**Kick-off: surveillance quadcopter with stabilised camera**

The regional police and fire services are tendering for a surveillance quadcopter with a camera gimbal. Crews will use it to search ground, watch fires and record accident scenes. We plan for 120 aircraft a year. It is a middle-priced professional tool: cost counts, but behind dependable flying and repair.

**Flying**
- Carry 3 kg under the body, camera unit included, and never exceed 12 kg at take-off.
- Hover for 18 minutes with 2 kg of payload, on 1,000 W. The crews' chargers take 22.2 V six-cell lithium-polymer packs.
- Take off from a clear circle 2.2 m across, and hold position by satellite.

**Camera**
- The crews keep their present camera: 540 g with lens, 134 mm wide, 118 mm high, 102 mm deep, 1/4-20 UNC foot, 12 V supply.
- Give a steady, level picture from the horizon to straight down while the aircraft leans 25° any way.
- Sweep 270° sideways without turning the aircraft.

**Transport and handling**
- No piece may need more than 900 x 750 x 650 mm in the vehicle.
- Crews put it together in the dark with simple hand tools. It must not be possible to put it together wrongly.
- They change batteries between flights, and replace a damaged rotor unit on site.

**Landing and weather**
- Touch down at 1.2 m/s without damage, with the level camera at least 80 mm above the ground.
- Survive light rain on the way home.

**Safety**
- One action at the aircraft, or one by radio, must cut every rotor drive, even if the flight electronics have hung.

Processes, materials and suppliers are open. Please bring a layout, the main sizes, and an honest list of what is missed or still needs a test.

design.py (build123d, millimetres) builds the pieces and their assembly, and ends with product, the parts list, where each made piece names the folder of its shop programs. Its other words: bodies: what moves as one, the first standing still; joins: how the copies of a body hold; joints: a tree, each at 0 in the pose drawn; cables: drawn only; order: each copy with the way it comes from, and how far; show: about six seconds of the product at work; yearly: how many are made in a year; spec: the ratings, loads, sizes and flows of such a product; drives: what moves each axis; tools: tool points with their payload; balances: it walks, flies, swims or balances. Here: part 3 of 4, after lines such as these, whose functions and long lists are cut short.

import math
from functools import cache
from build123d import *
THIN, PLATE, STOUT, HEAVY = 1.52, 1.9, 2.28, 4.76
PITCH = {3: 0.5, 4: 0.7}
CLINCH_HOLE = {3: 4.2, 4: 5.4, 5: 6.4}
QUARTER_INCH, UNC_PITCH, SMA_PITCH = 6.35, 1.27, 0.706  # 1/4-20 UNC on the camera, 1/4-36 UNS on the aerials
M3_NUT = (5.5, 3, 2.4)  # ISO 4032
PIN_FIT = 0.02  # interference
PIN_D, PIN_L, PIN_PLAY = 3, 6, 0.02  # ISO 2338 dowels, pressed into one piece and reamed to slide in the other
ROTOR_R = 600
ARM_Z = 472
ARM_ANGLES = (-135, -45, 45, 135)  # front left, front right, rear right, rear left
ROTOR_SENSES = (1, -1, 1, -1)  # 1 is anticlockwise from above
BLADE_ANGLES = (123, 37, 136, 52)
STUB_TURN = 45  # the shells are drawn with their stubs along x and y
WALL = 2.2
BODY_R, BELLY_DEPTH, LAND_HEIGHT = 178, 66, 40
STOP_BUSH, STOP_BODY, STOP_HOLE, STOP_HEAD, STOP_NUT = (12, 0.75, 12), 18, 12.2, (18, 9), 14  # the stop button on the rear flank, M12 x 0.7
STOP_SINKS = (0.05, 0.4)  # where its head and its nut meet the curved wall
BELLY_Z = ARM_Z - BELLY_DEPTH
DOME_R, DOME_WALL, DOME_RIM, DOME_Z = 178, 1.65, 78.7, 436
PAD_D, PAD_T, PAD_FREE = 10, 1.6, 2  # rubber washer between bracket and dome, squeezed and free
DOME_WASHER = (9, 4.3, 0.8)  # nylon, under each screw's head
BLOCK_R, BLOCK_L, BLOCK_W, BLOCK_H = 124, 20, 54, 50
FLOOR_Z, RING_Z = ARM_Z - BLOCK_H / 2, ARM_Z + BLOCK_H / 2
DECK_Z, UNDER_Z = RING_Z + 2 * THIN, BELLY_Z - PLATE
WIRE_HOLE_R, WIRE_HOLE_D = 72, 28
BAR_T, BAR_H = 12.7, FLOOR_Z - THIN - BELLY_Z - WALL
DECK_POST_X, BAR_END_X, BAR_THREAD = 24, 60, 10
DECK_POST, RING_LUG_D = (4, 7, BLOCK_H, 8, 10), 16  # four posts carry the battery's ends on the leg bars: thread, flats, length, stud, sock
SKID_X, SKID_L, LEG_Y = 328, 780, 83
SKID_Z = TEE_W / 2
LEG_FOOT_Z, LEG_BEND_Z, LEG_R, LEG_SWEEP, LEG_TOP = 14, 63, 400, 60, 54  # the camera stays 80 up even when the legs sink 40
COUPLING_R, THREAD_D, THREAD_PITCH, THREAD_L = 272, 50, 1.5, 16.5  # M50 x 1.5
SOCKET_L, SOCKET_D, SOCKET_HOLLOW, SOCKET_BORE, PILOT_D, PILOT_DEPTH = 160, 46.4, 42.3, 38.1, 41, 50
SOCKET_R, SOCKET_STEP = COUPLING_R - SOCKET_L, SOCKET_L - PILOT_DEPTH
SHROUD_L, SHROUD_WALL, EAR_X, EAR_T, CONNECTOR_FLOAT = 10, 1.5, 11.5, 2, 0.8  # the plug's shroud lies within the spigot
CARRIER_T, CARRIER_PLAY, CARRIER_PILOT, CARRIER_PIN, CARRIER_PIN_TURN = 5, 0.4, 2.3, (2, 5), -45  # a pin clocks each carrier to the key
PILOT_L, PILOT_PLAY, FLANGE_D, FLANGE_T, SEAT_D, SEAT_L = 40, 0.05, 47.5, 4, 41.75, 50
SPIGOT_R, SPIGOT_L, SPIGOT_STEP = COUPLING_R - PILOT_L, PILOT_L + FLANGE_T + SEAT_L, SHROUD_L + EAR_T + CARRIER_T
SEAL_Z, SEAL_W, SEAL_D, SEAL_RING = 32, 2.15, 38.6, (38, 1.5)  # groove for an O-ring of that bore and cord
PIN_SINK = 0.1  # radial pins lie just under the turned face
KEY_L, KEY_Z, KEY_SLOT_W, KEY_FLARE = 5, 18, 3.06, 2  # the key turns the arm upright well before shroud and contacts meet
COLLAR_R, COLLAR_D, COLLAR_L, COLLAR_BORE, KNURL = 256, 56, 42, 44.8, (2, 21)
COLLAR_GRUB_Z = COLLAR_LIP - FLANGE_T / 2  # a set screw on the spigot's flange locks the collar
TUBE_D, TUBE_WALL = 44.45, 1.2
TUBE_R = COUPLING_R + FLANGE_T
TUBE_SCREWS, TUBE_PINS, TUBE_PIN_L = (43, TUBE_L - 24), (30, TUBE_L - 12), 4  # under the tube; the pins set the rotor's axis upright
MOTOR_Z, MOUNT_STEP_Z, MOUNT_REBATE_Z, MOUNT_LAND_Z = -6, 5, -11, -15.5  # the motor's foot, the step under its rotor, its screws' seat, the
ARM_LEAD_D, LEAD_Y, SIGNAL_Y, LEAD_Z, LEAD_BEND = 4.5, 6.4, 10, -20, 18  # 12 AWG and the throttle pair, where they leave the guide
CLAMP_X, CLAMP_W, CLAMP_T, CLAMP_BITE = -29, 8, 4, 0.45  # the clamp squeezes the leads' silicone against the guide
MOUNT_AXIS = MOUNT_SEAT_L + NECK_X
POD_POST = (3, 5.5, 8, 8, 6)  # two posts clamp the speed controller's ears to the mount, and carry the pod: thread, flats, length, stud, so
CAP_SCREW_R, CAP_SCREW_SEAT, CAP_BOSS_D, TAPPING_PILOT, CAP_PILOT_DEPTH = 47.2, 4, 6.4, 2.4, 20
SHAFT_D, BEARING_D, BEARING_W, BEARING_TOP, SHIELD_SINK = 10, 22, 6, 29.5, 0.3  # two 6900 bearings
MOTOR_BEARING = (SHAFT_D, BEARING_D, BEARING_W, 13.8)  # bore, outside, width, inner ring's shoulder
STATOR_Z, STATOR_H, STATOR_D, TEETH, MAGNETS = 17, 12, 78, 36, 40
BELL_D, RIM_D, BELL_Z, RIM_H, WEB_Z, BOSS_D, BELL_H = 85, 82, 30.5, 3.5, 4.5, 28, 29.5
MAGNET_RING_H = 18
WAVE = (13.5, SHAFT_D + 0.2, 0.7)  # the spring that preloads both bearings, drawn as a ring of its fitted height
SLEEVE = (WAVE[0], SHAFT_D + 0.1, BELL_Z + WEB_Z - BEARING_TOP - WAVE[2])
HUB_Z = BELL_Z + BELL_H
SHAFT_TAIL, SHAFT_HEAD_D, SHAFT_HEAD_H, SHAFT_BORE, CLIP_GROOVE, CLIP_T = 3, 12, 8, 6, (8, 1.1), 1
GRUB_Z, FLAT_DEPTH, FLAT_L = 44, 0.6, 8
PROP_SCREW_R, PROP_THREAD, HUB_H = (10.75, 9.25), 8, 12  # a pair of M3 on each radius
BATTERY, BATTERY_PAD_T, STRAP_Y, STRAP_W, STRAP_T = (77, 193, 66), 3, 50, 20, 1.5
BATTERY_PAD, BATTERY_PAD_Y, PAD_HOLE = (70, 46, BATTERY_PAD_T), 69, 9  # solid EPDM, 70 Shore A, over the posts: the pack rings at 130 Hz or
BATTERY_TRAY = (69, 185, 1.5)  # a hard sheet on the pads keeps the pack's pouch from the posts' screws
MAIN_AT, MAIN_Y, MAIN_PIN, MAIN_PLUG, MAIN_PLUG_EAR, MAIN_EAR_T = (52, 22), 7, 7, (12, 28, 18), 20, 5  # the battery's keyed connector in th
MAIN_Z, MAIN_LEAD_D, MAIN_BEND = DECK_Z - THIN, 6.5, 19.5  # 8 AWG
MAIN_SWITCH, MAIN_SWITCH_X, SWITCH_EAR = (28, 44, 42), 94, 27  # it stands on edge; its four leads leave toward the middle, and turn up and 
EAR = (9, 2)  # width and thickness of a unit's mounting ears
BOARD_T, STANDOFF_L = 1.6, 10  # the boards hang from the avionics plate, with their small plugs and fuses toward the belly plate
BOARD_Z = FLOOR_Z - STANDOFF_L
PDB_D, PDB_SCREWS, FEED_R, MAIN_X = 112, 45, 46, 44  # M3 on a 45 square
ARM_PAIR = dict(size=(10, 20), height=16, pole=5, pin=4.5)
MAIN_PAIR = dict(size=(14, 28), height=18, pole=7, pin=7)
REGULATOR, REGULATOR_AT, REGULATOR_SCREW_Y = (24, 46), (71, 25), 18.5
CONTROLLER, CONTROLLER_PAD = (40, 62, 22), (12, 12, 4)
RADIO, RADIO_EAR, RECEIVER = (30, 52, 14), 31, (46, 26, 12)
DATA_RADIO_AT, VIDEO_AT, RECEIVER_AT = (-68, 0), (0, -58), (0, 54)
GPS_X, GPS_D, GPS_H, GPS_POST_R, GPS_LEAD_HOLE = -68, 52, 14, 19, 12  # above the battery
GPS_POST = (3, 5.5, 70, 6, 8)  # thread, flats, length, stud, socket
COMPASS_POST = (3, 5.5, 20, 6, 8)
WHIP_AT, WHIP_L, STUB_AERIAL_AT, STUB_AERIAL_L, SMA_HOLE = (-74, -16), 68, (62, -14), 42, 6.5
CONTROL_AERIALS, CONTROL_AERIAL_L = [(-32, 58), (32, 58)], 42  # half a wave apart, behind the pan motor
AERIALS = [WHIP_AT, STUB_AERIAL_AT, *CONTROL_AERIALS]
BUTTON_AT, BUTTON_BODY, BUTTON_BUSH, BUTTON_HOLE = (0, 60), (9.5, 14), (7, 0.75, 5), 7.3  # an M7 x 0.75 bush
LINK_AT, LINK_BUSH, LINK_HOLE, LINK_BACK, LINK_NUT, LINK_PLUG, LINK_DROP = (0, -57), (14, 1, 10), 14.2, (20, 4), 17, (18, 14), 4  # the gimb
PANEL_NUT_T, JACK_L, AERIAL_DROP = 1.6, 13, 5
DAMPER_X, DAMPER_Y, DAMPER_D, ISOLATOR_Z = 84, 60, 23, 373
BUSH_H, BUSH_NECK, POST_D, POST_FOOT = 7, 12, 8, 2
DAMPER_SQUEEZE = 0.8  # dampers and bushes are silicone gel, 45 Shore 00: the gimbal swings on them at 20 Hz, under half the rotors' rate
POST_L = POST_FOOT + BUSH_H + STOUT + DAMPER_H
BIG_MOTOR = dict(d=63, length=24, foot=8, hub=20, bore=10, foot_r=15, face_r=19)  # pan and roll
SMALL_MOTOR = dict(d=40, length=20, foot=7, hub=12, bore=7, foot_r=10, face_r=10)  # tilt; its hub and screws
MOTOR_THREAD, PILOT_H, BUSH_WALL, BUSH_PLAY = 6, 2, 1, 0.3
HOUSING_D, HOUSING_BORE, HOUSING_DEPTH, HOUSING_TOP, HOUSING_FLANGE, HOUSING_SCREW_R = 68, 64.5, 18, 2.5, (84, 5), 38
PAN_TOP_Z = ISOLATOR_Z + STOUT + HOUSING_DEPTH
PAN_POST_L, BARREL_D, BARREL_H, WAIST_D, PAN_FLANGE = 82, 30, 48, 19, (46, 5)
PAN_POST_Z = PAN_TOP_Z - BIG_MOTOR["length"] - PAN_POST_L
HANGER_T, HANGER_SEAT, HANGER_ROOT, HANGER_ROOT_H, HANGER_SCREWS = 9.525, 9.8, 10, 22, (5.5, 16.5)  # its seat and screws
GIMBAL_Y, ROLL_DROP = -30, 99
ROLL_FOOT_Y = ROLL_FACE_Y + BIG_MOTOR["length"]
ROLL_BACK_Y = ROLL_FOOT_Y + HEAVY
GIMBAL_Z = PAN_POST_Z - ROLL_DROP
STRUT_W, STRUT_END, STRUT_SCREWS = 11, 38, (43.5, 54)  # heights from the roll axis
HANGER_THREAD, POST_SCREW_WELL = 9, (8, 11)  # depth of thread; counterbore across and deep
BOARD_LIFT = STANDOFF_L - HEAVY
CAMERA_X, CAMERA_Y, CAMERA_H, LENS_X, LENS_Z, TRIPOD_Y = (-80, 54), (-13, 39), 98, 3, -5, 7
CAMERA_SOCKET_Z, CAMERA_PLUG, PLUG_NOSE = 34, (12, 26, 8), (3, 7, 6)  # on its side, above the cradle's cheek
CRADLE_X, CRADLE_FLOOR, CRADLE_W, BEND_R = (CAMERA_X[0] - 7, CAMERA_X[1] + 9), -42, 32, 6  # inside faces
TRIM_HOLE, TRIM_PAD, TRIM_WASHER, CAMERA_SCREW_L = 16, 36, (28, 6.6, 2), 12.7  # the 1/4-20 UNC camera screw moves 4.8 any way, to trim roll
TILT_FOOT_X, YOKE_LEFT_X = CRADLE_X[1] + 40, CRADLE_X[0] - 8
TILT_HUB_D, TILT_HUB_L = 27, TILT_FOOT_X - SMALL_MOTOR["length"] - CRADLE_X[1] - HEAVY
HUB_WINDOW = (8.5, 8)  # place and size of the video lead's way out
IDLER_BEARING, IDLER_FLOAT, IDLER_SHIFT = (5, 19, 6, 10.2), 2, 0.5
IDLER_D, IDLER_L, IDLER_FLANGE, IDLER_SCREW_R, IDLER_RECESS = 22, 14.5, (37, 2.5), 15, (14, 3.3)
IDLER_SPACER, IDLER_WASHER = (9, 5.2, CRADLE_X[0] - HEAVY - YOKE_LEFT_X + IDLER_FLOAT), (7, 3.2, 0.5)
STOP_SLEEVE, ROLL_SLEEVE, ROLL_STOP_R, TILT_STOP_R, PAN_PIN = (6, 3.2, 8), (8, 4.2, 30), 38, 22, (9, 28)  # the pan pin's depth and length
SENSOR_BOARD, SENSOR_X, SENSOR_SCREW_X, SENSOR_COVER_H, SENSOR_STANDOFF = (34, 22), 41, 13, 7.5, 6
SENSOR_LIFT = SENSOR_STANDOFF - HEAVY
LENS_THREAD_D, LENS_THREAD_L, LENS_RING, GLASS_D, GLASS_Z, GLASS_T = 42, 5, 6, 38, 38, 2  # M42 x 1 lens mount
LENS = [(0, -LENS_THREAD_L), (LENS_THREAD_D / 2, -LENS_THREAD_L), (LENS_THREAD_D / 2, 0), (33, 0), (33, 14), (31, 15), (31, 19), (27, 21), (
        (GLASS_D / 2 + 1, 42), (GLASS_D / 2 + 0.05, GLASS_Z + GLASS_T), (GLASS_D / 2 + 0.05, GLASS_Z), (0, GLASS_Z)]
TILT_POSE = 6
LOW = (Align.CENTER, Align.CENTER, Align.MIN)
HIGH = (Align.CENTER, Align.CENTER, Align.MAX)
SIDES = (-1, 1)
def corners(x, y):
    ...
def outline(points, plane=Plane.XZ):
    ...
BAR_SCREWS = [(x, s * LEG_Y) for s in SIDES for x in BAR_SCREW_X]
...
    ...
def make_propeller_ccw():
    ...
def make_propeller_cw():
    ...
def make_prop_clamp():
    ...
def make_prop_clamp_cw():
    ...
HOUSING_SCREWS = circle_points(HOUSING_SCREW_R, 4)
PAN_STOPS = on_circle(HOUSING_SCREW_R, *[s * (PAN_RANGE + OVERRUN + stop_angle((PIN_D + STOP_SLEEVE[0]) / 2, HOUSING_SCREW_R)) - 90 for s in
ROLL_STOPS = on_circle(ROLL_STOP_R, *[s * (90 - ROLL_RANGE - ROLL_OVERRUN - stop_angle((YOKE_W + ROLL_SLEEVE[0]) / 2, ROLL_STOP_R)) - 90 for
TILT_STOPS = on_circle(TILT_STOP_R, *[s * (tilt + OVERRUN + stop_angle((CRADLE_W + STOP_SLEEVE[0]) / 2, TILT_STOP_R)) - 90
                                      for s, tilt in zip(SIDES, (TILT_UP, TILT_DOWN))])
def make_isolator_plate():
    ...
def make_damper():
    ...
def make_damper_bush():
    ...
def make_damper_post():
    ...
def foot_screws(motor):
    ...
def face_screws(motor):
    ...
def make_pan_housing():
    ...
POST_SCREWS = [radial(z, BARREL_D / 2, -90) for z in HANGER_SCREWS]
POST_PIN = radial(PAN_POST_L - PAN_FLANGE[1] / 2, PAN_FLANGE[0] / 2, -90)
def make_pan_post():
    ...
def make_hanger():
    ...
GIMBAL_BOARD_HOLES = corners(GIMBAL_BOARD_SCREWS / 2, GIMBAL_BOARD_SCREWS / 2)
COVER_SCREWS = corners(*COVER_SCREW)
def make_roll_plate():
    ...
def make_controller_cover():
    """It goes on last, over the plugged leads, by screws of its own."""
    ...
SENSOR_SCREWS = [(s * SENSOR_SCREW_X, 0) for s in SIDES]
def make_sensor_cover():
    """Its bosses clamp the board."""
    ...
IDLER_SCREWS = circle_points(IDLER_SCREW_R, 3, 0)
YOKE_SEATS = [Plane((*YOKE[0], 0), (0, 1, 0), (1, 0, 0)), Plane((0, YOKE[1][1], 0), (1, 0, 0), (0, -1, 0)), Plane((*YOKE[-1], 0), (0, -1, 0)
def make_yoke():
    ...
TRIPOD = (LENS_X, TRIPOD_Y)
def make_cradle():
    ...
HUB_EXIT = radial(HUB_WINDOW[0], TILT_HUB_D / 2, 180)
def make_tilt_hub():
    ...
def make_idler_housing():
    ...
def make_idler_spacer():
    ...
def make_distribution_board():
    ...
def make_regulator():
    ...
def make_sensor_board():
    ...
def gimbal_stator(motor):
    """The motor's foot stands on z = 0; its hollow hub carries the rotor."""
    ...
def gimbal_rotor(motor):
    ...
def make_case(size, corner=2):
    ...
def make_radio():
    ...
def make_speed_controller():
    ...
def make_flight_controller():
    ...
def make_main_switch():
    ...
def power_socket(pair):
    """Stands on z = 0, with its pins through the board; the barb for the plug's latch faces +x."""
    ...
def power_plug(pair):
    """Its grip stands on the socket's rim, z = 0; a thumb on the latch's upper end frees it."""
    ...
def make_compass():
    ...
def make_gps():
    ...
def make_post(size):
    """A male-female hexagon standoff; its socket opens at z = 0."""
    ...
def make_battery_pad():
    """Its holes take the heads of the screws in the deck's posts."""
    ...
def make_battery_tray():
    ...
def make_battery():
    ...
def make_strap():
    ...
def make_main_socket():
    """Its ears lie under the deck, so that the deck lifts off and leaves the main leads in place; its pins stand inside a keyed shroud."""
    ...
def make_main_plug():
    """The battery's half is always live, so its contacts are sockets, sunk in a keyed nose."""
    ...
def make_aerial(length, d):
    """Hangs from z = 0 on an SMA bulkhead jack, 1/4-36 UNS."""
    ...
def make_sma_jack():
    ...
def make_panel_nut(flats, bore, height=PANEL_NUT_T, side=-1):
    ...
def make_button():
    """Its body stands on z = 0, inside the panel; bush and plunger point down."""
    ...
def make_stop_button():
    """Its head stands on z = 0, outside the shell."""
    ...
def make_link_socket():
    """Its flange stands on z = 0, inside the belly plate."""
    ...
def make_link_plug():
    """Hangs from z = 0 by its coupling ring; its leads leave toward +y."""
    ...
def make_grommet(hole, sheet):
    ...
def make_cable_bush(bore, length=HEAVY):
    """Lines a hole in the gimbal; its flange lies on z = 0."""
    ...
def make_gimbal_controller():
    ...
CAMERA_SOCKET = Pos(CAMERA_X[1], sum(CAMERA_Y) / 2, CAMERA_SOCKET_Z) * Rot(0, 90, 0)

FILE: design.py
@cache
def make_camera():
    (left, right), (front, back), top = CAMERA_X, CAMERA_Y, CRADLE_FLOOR + CAMERA_H
    with BuildPart() as camera:
        with BuildSketch(Plane.XY.offset(CRADLE_FLOOR)) as plan:
            Polygon((left, back), (left, front - 24), (left + 30, front - 24), (left + 34, front), (right, front), (right, back), align=None)
            fillet(plan.vertices(), 9)
        extrude(amount=CAMERA_H)
        fillet(camera.faces().sort_by(Axis.Z)[-1].edges(), 7)
        fillet(camera.faces().sort_by(Axis.Z)[0].edges(), 3)
        for z, size in ((top - 12, (58, 60)), (top + 4, (54, 58)), (top + 16, (38, 36))):  # viewfinder hump
            with BuildSketch(Plane.XY.offset(z)):
                with Locations((LENS_X, back + 2)):
                    RectangleRounded(*size, 6, align=(Align.CENTER, Align.MAX))
        loft(ruled=True)
        with Locations((LENS_X, back - 12, top + 16)):
            Box(22, 20, 4, align=LOW)
        with Locations((left + 17, back - 16, top - 3)):  # mode dial
            Cylinder(11, 13, align=LOW)
        with Locations((left + 14, front - 8, top - 1), (right - 14, back - 24, top - 1)):  # release and thumb wheel
            Cylinder(7, 6, align=LOW)
        with Locations(Location((LENS_X, front, LENS_Z), (90, 0, 0))):
            Cylinder(34, LENS_RING, align=LOW)
            Cylinder(LENS_THREAD_D / 2, LENS_RING, align=LOW, mode=Mode.SUBTRACT)
        with Locations((LENS_X, back, LENS_Z)):
            Box(72, 2, 50, mode=Mode.SUBTRACT)
        with Locations((*TRIPOD, CRADLE_FLOOR)):  # tripod socket, 1/4-20 UNC
            Cylinder(QUARTER_INCH / 2, 8, align=LOW, mode=Mode.SUBTRACT)
        with Locations(CAMERA_SOCKET):
            Box(PLUG_NOSE[0] - PIN_FIT, *PLUG_NOSE[1:], align=HIGH, mode=Mode.SUBTRACT)
    return camera.part


@cache
def make_camera_plug():
    """An angled head that bears on the camera's side at z = 0."""
    with BuildPart() as plug:
        add(make_case(CAMERA_PLUG))
        Box(*PLUG_NOSE, align=HIGH)
    return plug.part


@cache
def make_lens():
    with BuildPart() as lens:
        revolve(outline(LENS), Axis.Z)
    return lens.part


@cache
def make_lens_glass():
    with BuildPart() as glass:
        Cylinder(GLASS_D / 2, GLASS_T, align=LOW)
    return glass.part


# ================================================================ standard parts
HEADS = {"ISO7380": {3: (5.7, 1.65, 2), 4: (7.6, 2.2, 2.5), 5: (9.5, 2.75, 3)}, "ISO4762": {3: (5.5, 3, 2.5), 4: (7, 4, 3)}, "TAPPING": {2.9: (5.5, 2.4, 2)},
         "UNC": {QUARTER_INCH: (12, 3, 4)}}


@cache
def make_screw(kind, size, length):
    head, height, key = HEADS[kind][size]
    with BuildPart() as screw:
        Cylinder(head / 2, height, align=LOW)
        fillet(screw.edges().sort_by(Axis.Z)[-1], 0.3 if kind == "ISO4762" else 0.75 * height)
        Cylinder(size / 2, length, align=HIGH)
        with BuildSketch(Plane.XY.offset(height)):
            RegularPolygon(key / 2, 6, major_radius=False)
        extrude(amount=-0.6 * height, mode=Mode.SUBTRACT)
    return screw.part


@cache
def make_grub(size, length):
    with BuildPart() as grub:
        Cylinder(size / 2, length, align=HIGH)
        chamfer(grub.edges().sort_by(Axis.Z)[0], 0.7 * PITCH[size])
        with BuildSketch():
            RegularPolygon(size / 4, 6, major_radius=False)
        extrude(amount=-size / 2, mode=Mode.SUBTRACT)
    return grub.part


@cache
def make_outer_ring(bearing):
    """With its shields, which lie under the faces."""
    bore, outside, width, shoulder = bearing
    with BuildPart() as ring:
        add(make_ring(outside, outside - (outside - bore) / 4, width))
        with Locations((0, 0, SHIELD_SINK)):
            add(make_ring(outside - 1, shoulder + 0.3, width - 2 * SHIELD_SINK))
    return ring.part


def make_inner_ring(bearing):
    bore, _, width, shoulder = bearing
    return make_ring(shoulder, bore, width)


@cache
def make_clinch_nut(size):
    with BuildPart() as nut:
        across, height = {3: (6.3, 1.5), 4: (7.9, 2), 5: (8.7, 2)}[size]
        Cylinder(across / 2, height, align=LOW)
        Cylinder(CLINCH_HOLE[size] / 2, 0.9, align=HIGH)
        Hole(size / 2)
    return nut.part


@cache
def make_pin(d, length):
    with BuildPart() as pin:
        Cylinder(d / 2, length, align=LOW)
        chamfer(pin.edges().filter_by(GeomType.CIRCLE), d / 10)
    return pin.part


@cache
def make_o_ring():
    with BuildPart() as ring:
        Torus(sum(SEAL_RING) / 2, SEAL_RING[1] / 2)
    return ring.part


@cache
def make_clip():
    with BuildPart() as clip:
        with BuildSketch():
            Circle(8)
            Circle(CLIP_GROOVE[0] / 2, mode=Mode.SUBTRACT)
            Rectangle(10, 6.8, align=(Align.MIN, Align.CENTER), mode=Mode.SUBTRACT)
        extrude(amount=CLIP_T)
    return clip.part


# ================================================================ where each copy sits
FLIP = Rot(180, 0, 0)
OUTWARD = Rot(0, 90, 0)
ARMS = [Pos(0, 0, ARM_Z) * Rot(0, 0, angle) for angle in ARM_ANGLES]
PODS = [arm * Pos(ROTOR_R, 0, 0) for arm in ARMS]
MOTORS = [pod * Pos(0, 0, MOTOR_Z) for pod in PODS]
ROTORS = [Pos(motor.position) * Rot(0, 0, angle) for motor, angle in zip(MOTORS, BLADE_ANGLES)]
BARS = [Pos(0, s * LEG_Y + BAR_T / 2, BELLY_Z + WALL) * Rot(90, 0, 0) for s in SIDES]
FEET = [Pos(x, y, 0) * Rot(0, 0, 180 * (x < 0)) for x in (-SKID_X, SKID_X) for y in (-LEG_Y, LEG_Y)]
SKIDS = [Pos(s * SKID_X, 0, SKID_Z) * Rot(90, 0, 0) for s in SIDES]
BRACKETS = [arm * Pos(BLOCK_R, 0, BLOCK_H / 2 + THIN) for arm in ARMS]
DOME = Pos(0, 0, DOME_Z)
PAN = Pos(0, 0, PAN_TOP_Z) * FLIP
PAN_POST = Pos(0, 0, PAN_POST_Z)
GIMBAL = Pos(0, GIMBAL_Y, GIMBAL_Z)
ROLL = GIMBAL * Pos(0, ROLL_FOOT_Y, 0) * Rot(90, 0, 0)
ROLL_BACK = GIMBAL * Pos(0, ROLL_BACK_Y, 0) * Rot(90, 0, 0) * Rot(0, 180, 0)
TILT = GIMBAL * Pos(TILT_FOOT_X, 0, 0) * Rot(0, -90, 0)
IDLER = GIMBAL * Pos(YOKE_LEFT_X, 0, 0) * Plane((0, 0, 0), (0, 1, 0), (-1, 0, 0)).location
TILTED = GIMBAL * Rot(TILT_POSE, 0, 0)
TILT_HUB = TILTED * Pos(CRADLE_X[1] + HEAVY, 0, 0) * OUTWARD
SENSOR = TILTED * Pos(SENSOR_X, 0, CRADLE_FLOOR - HEAVY) * Rot(0, 180, 0)
LENS_MOUNT = TILTED * Pos(LENS_X, CAMERA_Y[0] - LENS_RING, LENS_Z) * Rot(90, 0, 0)
BATTERY_Z, COMPASS_Z = DECK_Z + BATTERY_PAD_T + BATTERY_TRAY[2], RING_Z + THIN + COMPASS_POST[2]
STOP = Pos(0, 0, ARM_Z) * Rot(0, 0, STUB_TURN) * STOP_SEAT
TILT_PAD = GIMBAL * YOKE_SEATS[0].offset(HEAVY / 2).location


def at(points, z, turn=Location()):
    return [Pos(x, y, z) * turn for x, y in points]


def each(frames, *places):
    return [frame * place for frame in frames for place in places]


def along_arms(radius, *places):
    return each(ARMS, *[Pos(radius, 0, 0) * OUTWARD * place for place in places or [Location()]])


def by_hand(name, radius):
    """A coupling's half: the plain name for the anticlockwise rotors, with CW for the others."""
    return {name: along_arms(radius)[0::2], name + " CW": along_arms(radius)[1::2]}


def sunk(place, length):
    return place * Pos(0, 0, -length - PIN_SINK)


PLACES = {
    "Lower shell": at([(0, 0)], ARM_Z, Rot(0, 0, STUB_TURN)),
    "Upper shell": at([(0, 0)], ARM_Z, Rot(0, 0, STUB_TURN)),
    "Dome": [DOME],
    "Dome gasket": at([(0, 0)], ARM_Z + LAND_HEIGHT),
    "Dome bracket": BRACKETS,
    "Dome nut": each([DOME * way for way in DOME_SCREW_WAYS], Pos(0, 0, DOME_R - DOME_WALL - PAD_T - THIN) * FLIP),
    "Dome washer": each([DOME * way for way in DOME_SCREW_WAYS], Pos(0, 0, DOME_R - DOME_WALL - PAD_T)),
    "Screw washer": each([DOME * way for way in DOME_SCREW_WAYS], Pos(0, 0, DOME_R)),
    "Dome screw": each([DOME * way for way in DOME_SCREW_WAYS], Pos(0, 0, DOME_R + DOME_WASHER[2])),
    "Avionics plate": at([(0, 0)], FLOOR_Z - THIN),
    "Support ring": at([(0, 0)], RING_Z),
    "Deck": at([(0, 0)], DECK_Z - THIN),
    "Belly plate": at([(0, 0)], UNDER_Z),
    "Root block": along_arms(BLOCK_R - BLOCK_L / 2, Rot(0, 0, 90)),
    "Block screw": at(BLOCK_SCREWS, FLOOR_Z - THIN, FLIP),
    "Ring screw": at(BLOCK_SCREWS, RING_Z + 2 * THIN),
    "Ring nut": at(DECK_SCREWS, RING_Z, FLIP),
    "Deck screw": at(DECK_SCREWS, DECK_Z),
    "Leg bar": BARS,
    "Bar screw": at(corners(BAR_END_X, LEG_Y), FLOOR_Z),
    "Deck post": at(DECK_POSTS, RING_Z, FLIP),
    "Deck post screw": at(DECK_POSTS, DECK_Z),
    "Belly screw": at(BAR_SCREWS, UNDER_Z, FLIP),
    "Leg": each(FEET, Pos(0, 0, LEG_FOOT_Z)),
    "Leg bolt": each(BARS, *[seat.location for seat in BAR_BOLTS]),
    "Skid": SKIDS,
    "Skid tee": each(FEET, Plane.YZ.location * Pos(0, SKID_Z)),
    "Skid cap": each(SKIDS, Pos(0, 0, SKID_L / 2), FLIP * Pos(0, 0, SKID_L / 2)),
    **by_hand("Arm socket", SOCKET_R),
    "Socket pin": along_arms(SOCKET_R, SOCKET_PIN * Pos(0, 0, (BLOCK_W - SOCKET_D) / 2 - PIN_L)),
    "Key pin": [socket * sunk(SOCKET_KEYS[sense], KEY_L) for socket, sense in zip(along_arms(SOCKET_R), ROTOR_SENSES)],
    "Socket carrier": along_arms(COUPLING_R - PILOT_DEPTH),
    "Socket carrier pin": along_arms(SOCKET_R, sunk(SOCKET_CARRIER_PIN, CARRIER_PIN[1])),
    "Arm receptacle": along_arms(SPIGOT_R),
    "Receptacle screw": along_arms(SPIGOT_R, *at(EARS, RECEPTACLE_Z + EAR_T)),
    "Arm plug": along_arms(SPIGOT_R),
    "Plug screw": along_arms(SPIGOT_R, *at(EARS, SHROUD_L, FLIP)),
    "Plug carrier": along_arms(SPIGOT_R + SPIGOT_STEP - CARRIER_T),
    "Plug carrier pin": along_arms(SPIGOT_R, sunk(SPIGOT_CARRIER_PIN, CARRIER_PIN[1])),
    **by_hand("Arm spigot", SPIGOT_R),
    "Arm seal": along_arms(SPIGOT_R + SEAL_Z + SEAL_W / 2),
    "Lock collar": along_arms(COLLAR_R),
    "Collar grub": along_arms(COLLAR_R, radial(COLLAR_GRUB_Z, FLANGE_D / 2 + 4)),
    "Arm tube": along_arms(TUBE_R),
    "Tube screw": along_arms(TUBE_R, radial(TUBE_SCREWS[0], TUBE_D / 2)),
    "Tube pin": along_arms(TUBE_R, sunk(radial(TUBE_PINS[0], TUBE_D / 2), TUBE_PIN_L)),
    "Motor mount": along_arms(ROTOR_R - MOUNT_AXIS),
    "Neck pin": along_arms(TUBE_R, sunk(radial(TUBE_PINS[1], TUBE_D / 2), TUBE_PIN_L)),
    "Neck screw": along_arms(TUBE_R, radial(TUBE_SCREWS[1], TUBE_D / 2)),
    "Pod": PODS,
    "Pod cap": PODS,
    "Cap screw": each(PODS, *at(CAP_SCREWS, -CAP_SCREW_SEAT, FLIP)),
    "Pod screw": each(PODS, *at(POD_SCREWS, POD_SCREW_Z, FLIP)),
    "Motor screw": each(PODS, *at(MOTOR_SCREWS, MOUNT_REBATE_Z, FLIP)),
    "Speed controller": each(PODS, Pos(0, 0, MOUNT_LAND_Z) * Rot(0, 0, 90) * FLIP),
    "Pod post": each(PODS, *at(POD_SCREWS, POD_SEAT_Z)),
    "Lead guide": PODS,
    "Lead clamp": PODS,
    "Clamp screw": each(PODS, *at([CLAMP_SCREW], LEAD_Z - CLAMP_T, FLIP)),
    "Motor base": MOTORS,
    "Stator": each(MOTORS, Pos(0, 0, STATOR_Z)),
    "Lower outer ring": MOTORS,
    "Lower inner ring": ROTORS,
    "Bearing spacer": each(ROTORS, Pos(0, 0, BEARING_W)),
    "Upper outer ring": each(MOTORS, Pos(0, 0, BEARING_TOP - BEARING_W)),
    "Upper inner ring": each(ROTORS, Pos(0, 0, BEARING_TOP - BEARING_W)),
    "Bell sleeve": each(ROTORS, Pos(0, 0, BEARING_TOP)),
    "Wave washer": each(ROTORS, Pos(0, 0, BEARING_TOP + SLEEVE[2])),
    "Bell": each(ROTORS[0::2], Pos(0, 0, BELL_Z)),
    "Bell CW": each(ROTORS[1::2], Pos(0, 0, BELL_Z)),
    "Magnet ring": each(ROTORS, Pos(0, 0, BELL_Z + RIM_H - MAGNET_RING_H)),
    "Motor shaft": each(ROTORS, Pos(0, 0, -SHAFT_TAIL)),
    "Shaft clip": each(ROTORS, Pos(0, 0, -CLIP_T)),
    "Bell grub": each(ROTORS, radial(GRUB_Z, SHAFT_D / 2 - FLAT_DEPTH + 8)),
    "Propeller CCW": each(ROTORS[0::2], Pos(0, 0, HUB_Z + HUB_H / 2)),
    "Propeller CW": each(ROTORS[1::2], Pos(0, 0, HUB_Z + HUB_H / 2)),
    "Prop clamp": each(ROTORS[0::2], Pos(0, 0, HUB_Z + HUB_H)),
    "Prop clamp CW": each(ROTORS[1::2], Pos(0, 0, HUB_Z + HUB_H)),
    "Prop screw": [rotor * place for rotor, sense in zip(ROTORS, ROTOR_SENSES) for place in at(PROP_SCREWS[sense], HUB_Z + HUB_H + STOUT)],
    "Distribution board": at([(0, 0)], BOARD_Z, FLIP),
    "Main terminal": at([(MAIN_X, 0)], BOARD_Z),
    "Main lead plug": at([(MAIN_X, 0)], BOARD_Z + MAIN_PAIR["height"]),
    "Arm terminal": each(ARM_TERMINALS, Pos(0, 0, BOARD_Z)),
    "Arm lead plug": each(ARM_TERMINALS, Pos(0, 0, BOARD_Z + ARM_PAIR["height"])),
    "Regulator 5V": at([(-REGULATOR_AT[0], REGULATOR_AT[1])], BOARD_Z, FLIP),
    "Regulator 12V": at([REGULATOR_AT], BOARD_Z, FLIP),
    "Board standoff": at(BOARD_SCREWS, FLOOR_Z, FLIP),
    "Board screw": at(BOARD_SCREWS, BOARD_Z - BOARD_T, FLIP),
    "Controller pad": at(corners((CONTROLLER[0] - CONTROLLER_PAD[0]) / 2, (CONTROLLER[1] - CONTROLLER_PAD[1]) / 2), FLOOR_Z),
    "Flight controller": at([(0, 0)], FLOOR_Z + CONTROLLER_PAD[2]),
    "Data radio": at([DATA_RADIO_AT], FLOOR_Z),
    "Video transmitter": at([VIDEO_AT], FLOOR_Z, Rot(0, 0, 90)),
    "Radio nut": at(RADIO_SCREWS, FLOOR_Z - THIN, FLIP),
    "Radio screw": at(RADIO_SCREWS, FLOOR_Z + EAR[1]),
    "Control receiver": at([RECEIVER_AT], FLOOR_Z),
    "Main switch": at([(MAIN_SWITCH_X, 0)], FLOOR_Z),
    "Switch nut": at(SWITCH_SCREWS, FLOOR_Z - THIN, FLIP),
    "Switch screw": at(SWITCH_SCREWS, FLOOR_Z + EAR[1]),
    "Stop button": [STOP * Pos(0, 0, -STOP_SINKS[0])],
    "Stop nut": [STOP * Pos(0, 0, -WALL - STOP_SINKS[1])],
    "Satellite receiver": at([(GPS_X, 0)], DECK_Z + GPS_POST[2]),
    "Receiver post": at(GPS_POSTS, DECK_Z),
    "Post screw": at(GPS_POSTS, DECK_Z - THIN, FLIP),
    "Compass": [Pos(0, 0, COMPASS_Z) * COMPASS_SEAT],
    "Compass post": at(COMPASS_POSTS, COMPASS_Z, FLIP),
    "Compass nut": at(COMPASS_POSTS, RING_Z, FLIP),
    "Compass screw": at(COMPASS_POSTS, COMPASS_Z + EAR[1]),
    "Main socket": at([MAIN_AT], MAIN_Z),
    "Main plug": at([MAIN_AT], MAIN_Z + MAIN_PLUG[2] / 2),
    "Main socket screw": at(MAIN_PLUG_SCREWS, DECK_Z),
    "Battery pad": [Rot(0, 0, turn) * Pos(0, BATTERY_PAD_Y, DECK_Z) for turn in (0, 180)],
    "Battery tray": at([(0, 0)], DECK_Z + BATTERY_PAD_T),
    "Battery": at([(0, 0)], BATTERY_Z),
    "Battery strap": at([(0, s * STRAP_Y) for s in SIDES], BATTERY_Z),
    "Aerial jack": at(AERIALS, BELLY_Z),
    "Jack nut": at(AERIALS, UNDER_Z),
    "Whip aerial": at([WHIP_AT], UNDER_Z - AERIAL_DROP),
    "Video aerial": at([STUB_AERIAL_AT], UNDER_Z - AERIAL_DROP),
    "Control aerial": at(CONTROL_AERIALS, UNDER_Z - AERIAL_DROP),
    "Arming button": at([BUTTON_AT], BELLY_Z),
    "Button nut": at([BUTTON_AT], UNDER_Z),
    "Gimbal socket": at([LINK_AT], BELLY_Z),
    "Socket nut": at([LINK_AT], UNDER_Z),
    "Gimbal plug": at([LINK_AT], UNDER_Z - LINK_DROP),
    "Wire grommet": at(WIRE_HOLES, FLOOR_Z - THIN),
    "Deck grommet": at([(GPS_X, 0)], DECK_Z - THIN),
    "Damper nut": at(DAMPERS, BELLY_Z),
    "Damper": at(DAMPERS, ISOLATOR_Z + STOUT),
    "Damper bush": at(DAMPERS, ISOLATOR_Z - BUSH_H - DAMPER_SQUEEZE),
    "Damper post": at(DAMPERS, UNDER_Z - POST_L),
    "Damper screw": at(DAMPERS, UNDER_Z - POST_L, FLIP),
    "Isolator plate": at([(0, 0)], ISOLATOR_Z),
    "Pan housing": at([(0, 0)], ISOLATOR_Z + STOUT),
    "Housing screw": at(HOUSING_SCREWS, ISOLATOR_Z, FLIP),
    "Pan stop": at(PAN_STOPS, ISOLATOR_Z, FLIP),
    "Pan stop screw": at(PAN_STOPS, ISOLATOR_Z - STOP_SLEEVE[2], FLIP),
    "Pan stator": [PAN],
    "Pan rotor": [PAN],
    "Pan foot screw": at(foot_screws(BIG_MOTOR), PAN_TOP_Z + HOUSING_TOP),
    "Pan post": [PAN_POST],
    "Pan pin": [PAN_POST * POST_PIN * Pos(0, 0, -PAN_PIN[0])],
    "Pan face screw": at(face_screws(BIG_MOTOR), PAN_POST_Z + PAN_POST_L - PAN_FLANGE[1], FLIP),
    "Hanger": [PAN_POST * Plane.YZ.offset(-HANGER_T / 2).location],
    "Hanger screw": each([PAN_POST], *[place * Pos(0, 0, -POST_SCREW_WELL[1]) for place in POST_SCREWS]),
    "Roll plate": [ROLL * Pos(0, 0, -HEAVY)],
    "Strut screw": each([ROLL], *at([(0, z) for z in STRUT_SCREWS], 0)),
    "Roll stop": each([ROLL], *at(ROLL_STOPS, 0)),
    "Roll stop screw": each([ROLL], *at(ROLL_STOPS, ROLL_SLEEVE[2])),
    "Roll stator": [ROLL],
    "Roll rotor": [ROLL],
    "Roll foot screw": each([ROLL_BACK], *at(foot_screws(BIG_MOTOR), 0)),
    "Controller standoff": each([ROLL_BACK], *at(GIMBAL_BOARD_HOLES, -HEAVY)),
    "Gimbal controller": [ROLL_BACK * Pos(0, 0, BOARD_LIFT)],
    "Controller screw": each([ROLL_BACK], *at(GIMBAL_BOARD_HOLES, BOARD_LIFT + BOARD_T)),
    "Controller cover": [ROLL_BACK],
    "Cover screw": each([ROLL_BACK], *at(COVER_SCREWS, EAR[1])),
    "Plate bush": [ROLL_BACK],
    "Yoke": [GIMBAL],
    "Roll bush": [ROLL * Pos(0, 0, BIG_MOTOR["length"] + HEAVY)],
    "Tilt bush": [TILT * Pos(0, 0, -HEAVY) * FLIP],
    "Cradle bush": [TILT_HUB * Pos(0, 0, -HEAVY) * FLIP],
    "Hub bush": [TILT_HUB * HUB_EXIT],
    "Roll face screw": each([ROLL], *at(face_screws(BIG_MOTOR), BIG_MOTOR["length"] + HEAVY)),
    "Tilt stator": [TILT],

    "Tilt rotor": [TILTED * Pos(TILT_FOOT_X, 0, 0) * Rot(0, -90, 0)],
    "Tilt foot screw": each([TILT], *at(foot_screws(SMALL_MOTOR), -HEAVY, FLIP)),
    "Tilt stop": each([TILT_PAD], *at(TILT_STOPS, 0)),
    "Tilt stop screw": each([TILT_PAD], *at(TILT_STOPS, STOP_SLEEVE[2])),
    "Idler housing": [IDLER],
    "Idler washer": each([IDLER], *at(IDLER_SCREWS, HEAVY + IDLER_FLANGE[1])),
    "Idler screw": each([IDLER], *at(IDLER_SCREWS, HEAVY + IDLER_FLANGE[1] + IDLER_WASHER[2])),
    "Idler outer ring": [IDLER * Pos(0, 0, IDLER_FLOAT)],
    "Idler inner ring": [IDLER * Pos(0, 0, IDLER_FLOAT)],
    "Idler spacer": [IDLER * Pos(0, 0, IDLER_FLOAT) * FLIP],
    "Idler axle": [IDLER * Pos(0, 0, IDLER_FLOAT + IDLER_BEARING[2])],
    "Cradle": [TILTED],
    "Cradle nut": [TILTED * Pos(CRADLE_X[0], 0, 0) * OUTWARD],
    "Tilt hub": [TILT_HUB],
    "Tilt face screw": each([TILT_HUB], *at(face_screws(SMALL_MOTOR), -HEAVY, FLIP)),
    "Sensor standoff": each([SENSOR], *at(SENSOR_SCREWS, -HEAVY)),
    "Sensor board": [SENSOR * Pos(0, 0, SENSOR_LIFT)],
    "Sensor cover": [SENSOR],
    "Sensor screw": each([SENSOR], *at(SENSOR_SCREWS, SENSOR_COVER_H)),
    "Camera": [TILTED],
    "Lens": [LENS_MOUNT],
    "Lens glass": [LENS_MOUNT * Pos(0, 0, GLASS_Z)],
    "Camera plug": [TILTED * CAMERA_SOCKET],
    "Trim washer": [TILTED * Pos(*TRIPOD, CRADLE_FLOOR - HEAVY) * FLIP],
    "Camera screw": [TILTED * Pos(*TRIPOD, CRADLE_FLOOR - HEAVY - TRIM_WASHER[2]) * FLIP],
}

if __name__ == "__main__":
    assembly = Compound(children=[
        PLACES["Lower shell"][0] * make_lower_shell(),  # Lower shell-1
        PLACES["Upper shell"][0] * make_upper_shell(),  # Upper shell-1
        PLACES["Dome"][0] * make_dome(),  # Dome-1
        PLACES["Dome gasket"][0] * make_dome_gasket(),  # Dome gasket-1
        *[place * make_dome_bracket() for place in PLACES["Dome bracket"]],  # Dome bracket
        *[place * make_clinch_nut(4) for place in PLACES["Dome nut"]],  # Dome nut
        *[place * make_ring(PAD_D, 4.2, PAD_FREE) for place in PLACES["Dome washer"]],  # Dome washer
        *[place * make_ring(*DOME_WASHER) for place in PLACES["Screw washer"]],  # Screw washer
        *[place * make_screw("ISO7380", 4, 8) for place in PLACES["Dome screw"]],  # Dome screw
        PLACES["Avionics plate"][0] * make_avionics_plate(),  # Avionics plate-1
        PLACES["Support ring"][0] * make_support_ring(),  # Support ring-1
        PLACES["Deck"][0] * make_deck(),  # Deck-1
        PLACES["Belly plate"][0] * make_belly_plate(),  # Belly plate-1
        *[place * make_root_block() for place in PLACES["Root block"]],  # Root block
        *[place * make_screw("ISO7380", 4, 8) for place in PLACES["Block screw"]],  # Block screw
        *[place * make_screw("ISO7380", 4, 10) for place in PLACES["Ring screw"]],  # Ring screw
        *[place * make_clinch_nut(3) for place in PLACES["Ring nut"]],  # Ring nut
        *[place * make_screw("ISO7380", 3, 6) for place in PLACES["Deck screw"]],  # Deck screw
        *[place * make_leg_bar() for place in PLACES["Leg bar"]],  # Leg bar
        *[place * make_screw("ISO7380", 4, 8) for place in PLACES["Bar screw"]],  # Bar screw
        *[place * make_post(DECK_POST) for place in PLACES["Deck post"]],  # Deck post
        *[place * make_screw("ISO7380", 4, 10) for place in PLACES["Deck post screw"]],  # Deck post screw
        *[place * make_screw("ISO7380", 4, 12) for place in PLACES["Belly screw"]],  # Belly screw
        *[place * make_leg() for place in PLACES["Leg"]],  # Leg
        *[place * make_screw("ISO7380", 4, 20) for place in PLACES["Leg bolt"]],  # Leg bolt
        *[place * make_skid() for place in PLACES["Skid"]],  # Skid
        *[place * make_skid_tee() for place in PLACES["Skid tee"]],  # Skid tee
        *[place * make_skid_cap() for place in PLACES["Skid cap"]],  # Skid cap
        *[place * make_arm_socket() for place in PLACES["Arm socket"]],  # Arm socket
        *[place * make_arm_socket_cw() for place in PLACES["Arm socket CW"]],  # Arm socket CW
        *[place * make_pin(PIN_D, PIN_L) for place in PLACES["Socket pin"]],  # Socket pin
        *[place * make_pin(PIN_D, KEY_L) for place in PLACES["Key pin"]],  # Key pin
        *[place * make_socket_carrier() for place in PLACES["Socket carrier"]],  # Socket carrier
        *[place * make_pin(*CARRIER_PIN) for place in PLACES["Socket carrier pin"]],  # Socket carrier pin
        *[place * make_arm_receptacle() for place in PLACES["Arm receptacle"]],  # Arm receptacle
        *[place * make_screw("TAPPING", 2.9, 9.5) for place in PLACES["Receptacle screw"]],  # Receptacle screw
        *[place * make_arm_plug() for place in PLACES["Arm plug"]],  # Arm plug
        *[place * make_screw("TAPPING", 2.9, 9.5) for place in PLACES["Plug screw"]],  # Plug screw
        *[place * make_plug_carrier() for place in PLACES["Plug carrier"]],  # Plug carrier
        *[place * make_pin(*CARRIER_PIN) for place in PLACES["Plug carrier pin"]],  # Plug carrier pin
        *[place * make_arm_spigot() for place in PLACES["Arm spigot"]],  # Arm spigot
        *[place * make_arm_spigot_cw() for place in PLACES["Arm spigot CW"]],  # Arm spigot CW
        *[place * make_o_ring() for place in PLACES["Arm seal"]],  # Arm seal
        *[place * make_lock_collar() for place in PLACES["Lock collar"]],  # Lock collar
        *[place * make_grub(3, 4) for place in PLACES["Collar grub"]],  # Collar grub
        *[place * make_arm_tube() for place in PLACES["Arm tube"]],  # Arm tube
        *[place * make_screw("ISO7380", 3, 4) for place in PLACES["Tube screw"]],  # Tube screw
        *[place * make_pin(PIN_D, TUBE_PIN_L) for place in PLACES["Tube pin"]],  # Tube pin
        *[place * make_motor_mount() for place in PLACES["Motor mount"]],  # Motor mount
        *[place * make_pin(PIN_D, TUBE_PIN_L) for place in PLACES["Neck pin"]],  # Neck pin
        *[place * make_screw("ISO7380", 3, 4) for place in PLACES["Neck screw"]],  # Neck screw
        *[place * make_pod() for place in PLACES["Pod"]],  # Pod
        *[place * make_pod_cap() for place in PLACES["Pod cap"]],  # Pod cap
        *[place * make_screw("TAPPING", 2.9, 13) for place in PLACES["Cap screw"]],  # Cap screw
        *[place * make_screw("ISO7380", 3, 6) for place in PLACES["Pod screw"]],  # Pod screw
        *[place * make_screw("ISO4762", 4, 12) for place in PLACES["Motor screw"]],  # Motor screw
        *[place * make_speed_controller() for place in PLACES["Speed controller"]],  # Speed controller
        *[place * make_post(POD_POST) for place in PLACES["Pod post"]],  # Pod post
        *[place * make_lead_guide() for place in PLACES["Lead guide"]],  # Lead guide
        *[place * make_lead_clamp() for place in PLACES["Lead clamp"]],  # Lead clamp
        *[place * make_screw("ISO7380", 3, 16) for place in PLACES["Clamp screw"]],  # Clamp screw
        *[place * make_motor_base() for place in PLACES["Motor base"]],  # Motor base
        *[place * make_stator() for place in PLACES["Stator"]],  # Stator
        *[place * make_outer_ring(MOTOR_BEARING) for place in PLACES["Lower outer ring"]],  # Lower outer ring
        *[place * make_inner_ring(MOTOR_BEARING) for place in PLACES["Lower inner ring"]],  # Lower inner ring
        *[place * make_bearing_spacer() for place in PLACES["Bearing spacer"]],  # Bearing spacer
        *[place * make_outer_ring(MOTOR_BEARING) for place in PLACES["Upper outer ring"]],  # Upper outer ring
        *[place * make_inner_ring(MOTOR_BEARING) for place in PLACES["Upper inner ring"]],  # Upper inner ring
        *[place * make_bell_sleeve() for place in PLACES["Bell sleeve"]],  # Bell sleeve
        *[place * make_ring(*WAVE) for place in PLACES["Wave washer"]],  # Wave washer
        *[place * make_bell_cw() for place in PLACES["Bell CW"]],  # Bell CW
        *[place * make_bell() for place in PLACES["Bell"]],  # Bell
        *[place * make_magnet_ring() for place in PLACES["Magnet ring"]],  # Magnet ring
        *[place * make_motor_shaft() for place in PLACES["Motor shaft"]],  # Motor shaft
        *[place * make_clip() for place in PLACES["Shaft clip"]],  # Shaft clip
        *[place * make_grub(4, 8) for place in PLACES["Bell grub"]],  # Bell grub
        *[place * make_propeller_ccw() for place in PLACES["Propeller CCW"]],  # Propeller CCW
        *[place * make_propeller_cw() for place in PLACES["Propeller CW"]],  # Propeller CW
        *[place * make_prop_clamp_cw() for place in PLACES["Prop clamp CW"]],  # Prop clamp CW
        *[place * make_prop_clamp() for place in PLACES["Prop clamp"]],  # Prop clamp
        *[place * make_screw("ISO7380", 3, 20) for place in PLACES["Prop screw"]],  # Prop screw
        PLACES["Distribution board"][0] * make_distribution_board(),  # Distribution board-1
        PLACES["Main terminal"][0] * power_socket(MAIN_PAIR),  # Main terminal-1
        PLACES["Main lead plug"][0] * power_plug(MAIN_PAIR),  # Main lead plug-1
        *[place * power_socket(ARM_PAIR) for place in PLACES["Arm terminal"]],  # Arm terminal
        *[place * power_plug(ARM_PAIR) for place in PLACES["Arm lead plug"]],  # Arm lead plug
        PLACES["Regulator 5V"][0] * make_regulator(),  # Regulator 5V-1
        PLACES["Regulator 12V"][0] * make_regulator(),  # Regulator 12V-1
        *[place * make_ring(CLINCH_HOLE[3], 3, STANDOFF_L) for place in PLACES["Board standoff"]],  # Board standoff
        *[place * make_screw("ISO7380", 3, 6) for place in PLACES["Board screw"]],  # Board screw
        *[place * make_case(CONTROLLER_PAD) for place in PLACES["Controller pad"]],  # Controller pad
        PLACES["Flight controller"][0] * make_flight_controller(),  # Flight controller-1
        PLACES["Data radio"][0] * make_radio(),  # Data radio-1
        PLACES["Video transmitter"][0] * make_radio(),  # Video transmitter-1
        *[place * make_clinch_nut(3) for place in PLACES["Radio nut"]],  # Radio nut
        *[place * make_screw("ISO7380", 3, 6) for place in PLACES["Radio screw"]],  # Radio screw
        PLACES["Control receiver"][0] * make_case(RECEIVER),  # Control receiver-1
        PLACES["Main switch"][0] * make_main_switch(),  # Main switch-1
        *[place * make_clinch_nut(3) for place in PLACES["Switch nut"]],  # Switch nut
        *[place * make_screw("ISO7380", 3, 6) for place in PLACES["Switch screw"]],  # Switch screw
        PLACES["Stop button"][0] * make_stop_button(),  # Stop button-1
        PLACES["Stop nut"][0] * make_panel_nut(STOP_NUT, STOP_BUSH[0]),  # Stop nut-1
        PLACES["Satellite receiver"][0] * make_gps(),  # Satellite receiver-1
        *[place * make_post(GPS_POST) for place in PLACES["Receiver post"]],  # Receiver post
        *[place * make_screw("ISO7380", 3, 8) for place in PLACES["Post screw"]],  # Post screw
        PLACES["Compass"][0] * make_compass(),  # Compass-1
        *[place * make_post(COMPASS_POST) for place in PLACES["Compass post"]],  # Compass post
        *[place * make_panel_nut(*M3_NUT, side=1) for place in PLACES["Compass nut"]],  # Compass nut
        *[place * make_screw("ISO7380", 3, 8) for place in PLACES["Compass screw"]],  # Compass screw
        PLACES["Main socket"][0] * make_main_socket(),  # Main socket-1
        PLACES["Main plug"][0] * make_main_plug(),  # Main plug-1
        *[place * make_screw("ISO7380", 3, 6) for place in PLACES["Main socket screw"]],  # Main socket screw
        *[place * make_battery_pad() for place in PLACES["Battery pad"]],  # Battery pad
        PLACES["Battery tray"][0] * make_battery_tray(),  # Battery tray-1
        PLACES["Battery"][0] * make_battery(),  # Battery-1
        *[place * make_strap() for place in PLACES["Battery strap"]],  # Battery strap
        *[place * make_sma_jack() for place in PLACES["Aerial jack"]],  # Aerial jack
        *[place * make_panel_nut(8, QUARTER_INCH) for place in PLACES["Jack nut"]],  # Jack nut
        PLACES["Whip aerial"][0] * make_aerial(WHIP_L, 4.5),  # Whip aerial-1
        PLACES["Video aerial"][0] * make_aerial(STUB_AERIAL_L, 18),  # Video aerial-1
        *[place * make_aerial(CONTROL_AERIAL_L, 4.5) for place in PLACES["Control aerial"]],  # Control aerial
        PLACES["Arming button"][0] * make_button(),  # Arming button-1
        PLACES["Button nut"][0] * make_panel_nut(10, BUTTON_BUSH[0]),  # Button nut-1
        PLACES["Gimbal socket"][0] * make_link_socket(),  # Gimbal socket-1
        PLACES["Socket nut"][0] * make_panel_nut(LINK_NUT, LINK_BUSH[0]),  # Socket nut-1
        PLACES["Gimbal plug"][0] * make_link_plug(),  # Gimbal plug-1
        *[place * make_grommet(WIRE_HOLE_D, THIN) for place in PLACES["Wire grommet"]],  # Wire grommet
        PLACES["Deck grommet"][0] * make_grommet(GPS_LEAD_HOLE, THIN),  # Deck grommet-1
        *[place * make_clinch_nut(4) for place in PLACES["Damper nut"]],  # Damper nut
        *[place * make_damper() for place in PLACES["Damper"]],  # Damper
        *[place * make_damper_bush() for place in PLACES["Damper bush"]],  # Damper bush
        *[place * make_damper_post() for place in PLACES["Damper post"]],  # Damper post
        *[place * make_screw("ISO4762", 4, 45) for place in PLACES["Damper screw"]],  # Damper screw
        PLACES["Isolator plate"][0] * make_isolator_plate(),  # Isolator plate-1
        PLACES["Pan housing"][0] * make_pan_housing(),  # Pan housing-1
        *[place * make_screw("ISO7380", 3, 8) for place in PLACES["Housing screw"]],  # Housing screw
        *[place * make_ring(*STOP_SLEEVE) for place in PLACES["Pan stop"]],  # Pan stop
        *[place * make_screw("ISO7380", 3, 16) for place in PLACES["Pan stop screw"]],  # Pan stop screw
        PLACES["Pan stator"][0] * gimbal_stator(BIG_MOTOR),  # Pan stator-1
        PLACES["Pan rotor"][0] * gimbal_rotor(BIG_MOTOR),  # Pan rotor-1
        *[place * make_screw("ISO7380", 3, 8) for place in PLACES["Pan foot screw"]],  # Pan foot screw
        PLACES["Pan post"][0] * make_pan_post(),  # Pan post-1
        PLACES["Pan pin"][0] * make_pin(PIN_D, PAN_PIN[1]),  # Pan pin-1
        *[place * make_screw("ISO4762", 3, 10) for place in PLACES["Pan face screw"]],  # Pan face screw
        PLACES["Hanger"][0] * make_hanger(),  # Hanger-1
        *[place * make_screw("ISO4762", 4, 20) for place in PLACES["Hanger screw"]],  # Hanger screw
        PLACES["Roll plate"][0] * make_roll_plate(),  # Roll plate-1
        *[place * make_screw("ISO7380", 4, 12) for place in PLACES["Strut screw"]],  # Strut screw
        *[place * make_ring(*ROLL_SLEEVE) for place in PLACES["Roll stop"]],  # Roll stop
        *[place * make_screw("ISO7380", 4, 35) for place in PLACES["Roll stop screw"]],  # Roll stop screw
        PLACES["Roll stator"][0] * gimbal_stator(BIG_MOTOR),  # Roll stator-1
        PLACES["Roll rotor"][0] * gimbal_rotor(BIG_MOTOR),  # Roll rotor-1
        *[place * make_screw("ISO7380", 3, 10) for place in PLACES["Roll foot screw"]],  # Roll foot screw
        *[place * make_ring(CLINCH_HOLE[3], 3, STANDOFF_L) for place in PLACES["Controller standoff"]],  # Controller standoff
        PLACES["Gimbal controller"][0] * make_gimbal_controller(),  # Gimbal controller-1
        *[place * make_screw("ISO7380", 3, 6) for place in PLACES["Controller screw"]],  # Controller screw
        PLACES["Controller cover"][0] * make_controller_cover(),  # Controller cover-1
        *[place * make_screw("ISO7380", 3, 6) for place in PLACES["Cover screw"]],  # Cover screw
        PLACES["Plate bush"][0] * make_cable_bush(BIG_MOTOR["bore"]),  # Plate bush-1
        PLACES["Yoke"][0] * make_yoke(),  # Yoke-1
        PLACES["Roll bush"][0] * make_cable_bush(BIG_MOTOR["bore"]),  # Roll bush-1
        PLACES["Tilt bush"][0] * make_cable_bush(SMALL_MOTOR["bore"]),  # Tilt bush-1
        PLACES["Cradle bush"][0] * make_cable_bush(SMALL_MOTOR["bore"]),  # Cradle bush-1
        PLACES["Hub bush"][0] * make_cable_bush(HUB_WINDOW[1] - 2 * BUSH_WALL, (TILT_HUB_D - SMALL_MOTOR["bore"]) / 2),  # Hub bush-1
        *[place * make_screw("ISO7380", 3, 10) for place in PLACES["Roll face screw"]],  # Roll face screw
        PLACES["Tilt stator"][0] * gimbal_stator(SMALL_MOTOR),  # Tilt stator-1
        PLACES["Tilt rotor"][0] * gimbal_rotor(SMALL_MOTOR),  # Tilt rotor-1
        *[place * make_screw("ISO7380", 3, 10) for place in PLACES["Tilt foot screw"]],  # Tilt foot screw
        *[place * make_ring(*STOP_SLEEVE) for place in PLACES["Tilt stop"]],  # Tilt stop
        *[place * make_screw("ISO7380", 3, 12) for place in PLACES["Tilt stop screw"]],  # Tilt stop screw
        PLACES["Idler housing"][0] * make_idler_housing(),  # Idler housing-1
        *[place * make_ring(*IDLER_WASHER) for place in PLACES["Idler washer"]],  # Idler washer
        *[place * make_screw("ISO7380", 3, 8) for place in PLACES["Idler screw"]],  # Idler screw
        PLACES["Idler outer ring"][0] * make_outer_ring(IDLER_BEARING),  # Idler outer ring-1
        PLACES["Idler inner ring"][0] * make_inner_ring(IDLER_BEARING),  # Idler inner ring-1
        PLACES["Idler spacer"][0] * make_idler_spacer(),  # Idler spacer-1
        PLACES["Idler axle"][0] * make_screw("ISO7380", 5, 18),  # Idler axle-1
        PLACES["Cradle"][0] * make_cradle(),  # Cradle-1
        PLACES["Cradle nut"][0] * make_clinch_nut(5),  # Cradle nut-1
        PLACES["Tilt hub"][0] * make_tilt_hub(),  # Tilt hub-1
        *[place * make_screw("ISO4762", 3, 25) for place in PLACES["Tilt face screw"]],  # Tilt face screw
        *[place * make_ring(CLINCH_HOLE[3], 3, SENSOR_STANDOFF) for place in PLACES["Sensor standoff"]],  # Sensor standoff
        PLACES["Sensor board"][0] * make_sensor_board(),  # Sensor board-1
        PLACES["Sensor cover"][0] * make_sensor_cover(),  # Sensor cover-1
        *[place * make_screw("ISO7380", 3, 10) for place in PLACES["Sensor screw"]],  # Sensor screw
        PLACES["Camera"][0] * make_camera(),  # Camera-1
        PLACES["Lens"][0] * make_lens(),  # Lens-1
        PLACES["Lens glass"][0] * make_lens_glass(),  # Lens glass-1
        PLACES["Camera plug"][0] * make_camera_plug(),  # Camera plug-1
        PLACES["Trim washer"][0] * make_ring(*TRIM_WASHER),  # Trim washer-1
        PLACES["Camera screw"][0] * make_screw("UNC", QUARTER_INCH, CAMERA_SCREW_L),  # Camera screw-1
    ])


# ================================================================ the product
def copies(*names, arm=None):
    """The copies of these pieces, those of both hands in the order of the arms; with arm, that arm's share of them."""
    found = []
    for name in names:
        hands = [name] + [name + " CW"] * (name + " CW" in PLACES)
        every = [f"{hand}-{k + 1}" for k in range(len(PLACES[name])) for hand in hands]
        found += every if arm is None else every[arm * len(every) // 4:(arm + 1) * len(every) // 4]
    return found


def place_of(copy):
    name, _, number = copy.rpartition("-")
    return PLACES[name][int(number) - 1]


def point(place, *local):
    return [round(v, 2) for v in (place * Pos(*local)).position]


def way(place, *local):
    return [round(v, 5) for v in (place * Pos(*local)).position - place.position]


def joined(name, to, how):
    """Each copy with the copy of the other piece that it shares a place with."""
    many, few = copies(name), copies(to)
    return [[copy, few[k * len(few) // len(many)], how] for k, copy in enumerate(many)]


def put(name, local=(0, 0, 1), travel=30, arm=None, **more):
    """Steps that bring a piece's copies in along one of their own directions."""
    steps = {}
    for copy in copies(name, arm=arm):
        steps.setdefault(tuple(v + 0 for v in way(place_of(copy), *local)), []).append(copy)
    return [{"put": names, "from": list(direction), "travel": travel, **more} for direction, names in steps.items()]


def put_unit(names, local, travel=40, arm=None):
    members = copies(*names, arm=arm)
    return [{"put": members, "from": way(place_of(members[0]), *local), "travel": travel}]


def aside(title, steps, direction, travel):
    return [{"group": title, "steps": steps}, {"put": ["@" + title], "from": list(direction), "travel": travel}]


def made(folder, material, finish, **more):
    return {"folder": folder, "material": material, "finish": finish, **more}


def bought(name, finish=None, material=None, grams=None, **more):
    return {"bought": name, **{k: v for k, v in dict(finish=finish, material=material, grams=grams).items() if v}, **more}


def thread(male, d, pitch, start, end):
    return {"male": male, "d": d, "pitch": pitch, "from": list(start), "to": list(end)}


def m3_holes(points, top, bottom):
    return [thread(False, 3, PITCH[3], (x, y, top), (x, y, bottom)) for x, y in points]


def standoff(stuff, size, finish, material):
    d, _, length, stud, socket = size
    return bought(f"{stuff} hexagon standoff M{d} x {length}, male-female", finish, material,
                  threads=[thread(False, d, PITCH[d], (0, 0, 0), (0, 0, socket)), thread(True, d, PITCH[d], (0, 0, length), (0, 0, length + stud))])


def gimbal_motor(axis, motor, name, grams):
    return {f"{axis} stator": bought(name, BLACK, ALLOY, grams[0], threads=m3_holes(foot_screws(motor), 0, MOTOR_THREAD)),
            f"{axis} rotor": bought(name, BLACK, ALLOY, grams[1], threads=m3_holes(face_screws(motor), motor["length"], motor["length"] - MOTOR_THREAD))}


UP, DOWN = (0, 0, 1), (0, 0, -1)
ALLOY, SHEET, ROD, NYLON, SPRING_TUBE = "aluminium 6061-T6", "aluminium 5052-H32", "aluminium 7075-T6", "PA6-GF30", "alloy steel 42CrMo4"
BLACK, PLASTIC, RUBBER, STEEL = "black anodised", "#17181a plastic", "black rubber", "blackened steel"
# Screws in metal take medium thread locker; those that the operator undoes (dome, collars, propellers, camera) have a nylon patch instead.
SCREWS = {
    "ISO7380 M3x4": ["Tube screw", "Neck screw"],
    "ISO7380 M3x6": ["Deck screw", "Board screw", "Radio screw", "Switch screw", "Main socket screw", "Pod screw", "Controller screw", "Cover screw"],
    "ISO7380 M3x8": ["Post screw", "Housing screw", "Pan foot screw", "Idler screw"],
    "ISO7380 M3x10": ["Roll foot screw", "Roll face screw", "Tilt foot screw", "Sensor screw"], "ISO7380 M3x12": ["Tilt stop screw"],
    "ISO7380 M3x16": ["Pan stop screw", "Clamp screw"], "ISO7380 M3x20": ["Prop screw"],
    "ISO7380 M4x8": ["Block screw", "Bar screw"], "ISO7380 M4x10": ["Ring screw", "Deck post screw"], "ISO7380 M4x12": ["Belly screw", "Strut screw"],
    "ISO7380 M4x20": ["Leg bolt"], "ISO7380 M4x35": ["Roll stop screw"], "ISO7380 M5x18": ["Idler axle"],
    "ISO4762 M3x10": ["Pan face screw"], "ISO4762 M3x25": ["Tilt face screw"], "ISO4762 M4x12": ["Motor screw"], "ISO4762 M4x20": ["Hanger screw"],
    "ISO4762 M4x45": ["Damper screw"], "ISO4026 M3x4": ["Collar grub"], "ISO4026 M4x8": ["Bell grub"],
    "TAPPING 2.9x9.5": ["Receptacle screw", "Plug screw"], "TAPPING 2.9x13": ["Cap screw"]}
# A ball bearing is drawn as its two rings, without its balls
STANDARD = {
    "CLINCH M3": ["Ring nut", "Radio nut", "Switch nut"], "CLINCH M4": ["Dome nut", "Damper nut"], "CLINCH M5": ["Cradle nut"],
    "STANDOFF M3x10": ["Board standoff", "Controller standoff"],
    "ISO2338 2x5": ["Socket carrier pin", "Plug carrier pin"], "ISO2338 3x4": ["Tube pin", "Neck pin"], "ISO2338 3x5": ["Key pin"], "ISO2338 3x6": ["Socket pin"],
    "ISO2338 3x28": ["Pan pin"], "ORING 38x1.5": ["Arm seal"], "DIN6799 8": ["Shaft clip"], "STANDOFF M3x6": ["Sensor standoff"], "NYLON M4": ["Screw washer"],
    "ISO7089 M3": ["Idler washer"], "BEARING 6900": ["Lower outer ring", "Lower inner ring", "Upper outer ring", "Upper inner ring"]}
COUPLING_THREAD = dict(d=THREAD_D, pitch=THREAD_PITCH)
ROTOR_UNIT = "frameless brushless outrunner motor 7812, 36 coils, 40 magnets, 200 rpm/V, 22.2 V, 25 A continuous, 45 A peak"
# The angle from the outer to the inner pair always runs anticlockwise from above; the last word is the way the propeller turns
PROPELLER_UNIT = "carbon propeller 27.5 x 9 in, balanced and tracked, 12 bore, drilled 2 x M3 on a 21.5 circle and 2 x M3 on an 18.5 circle"
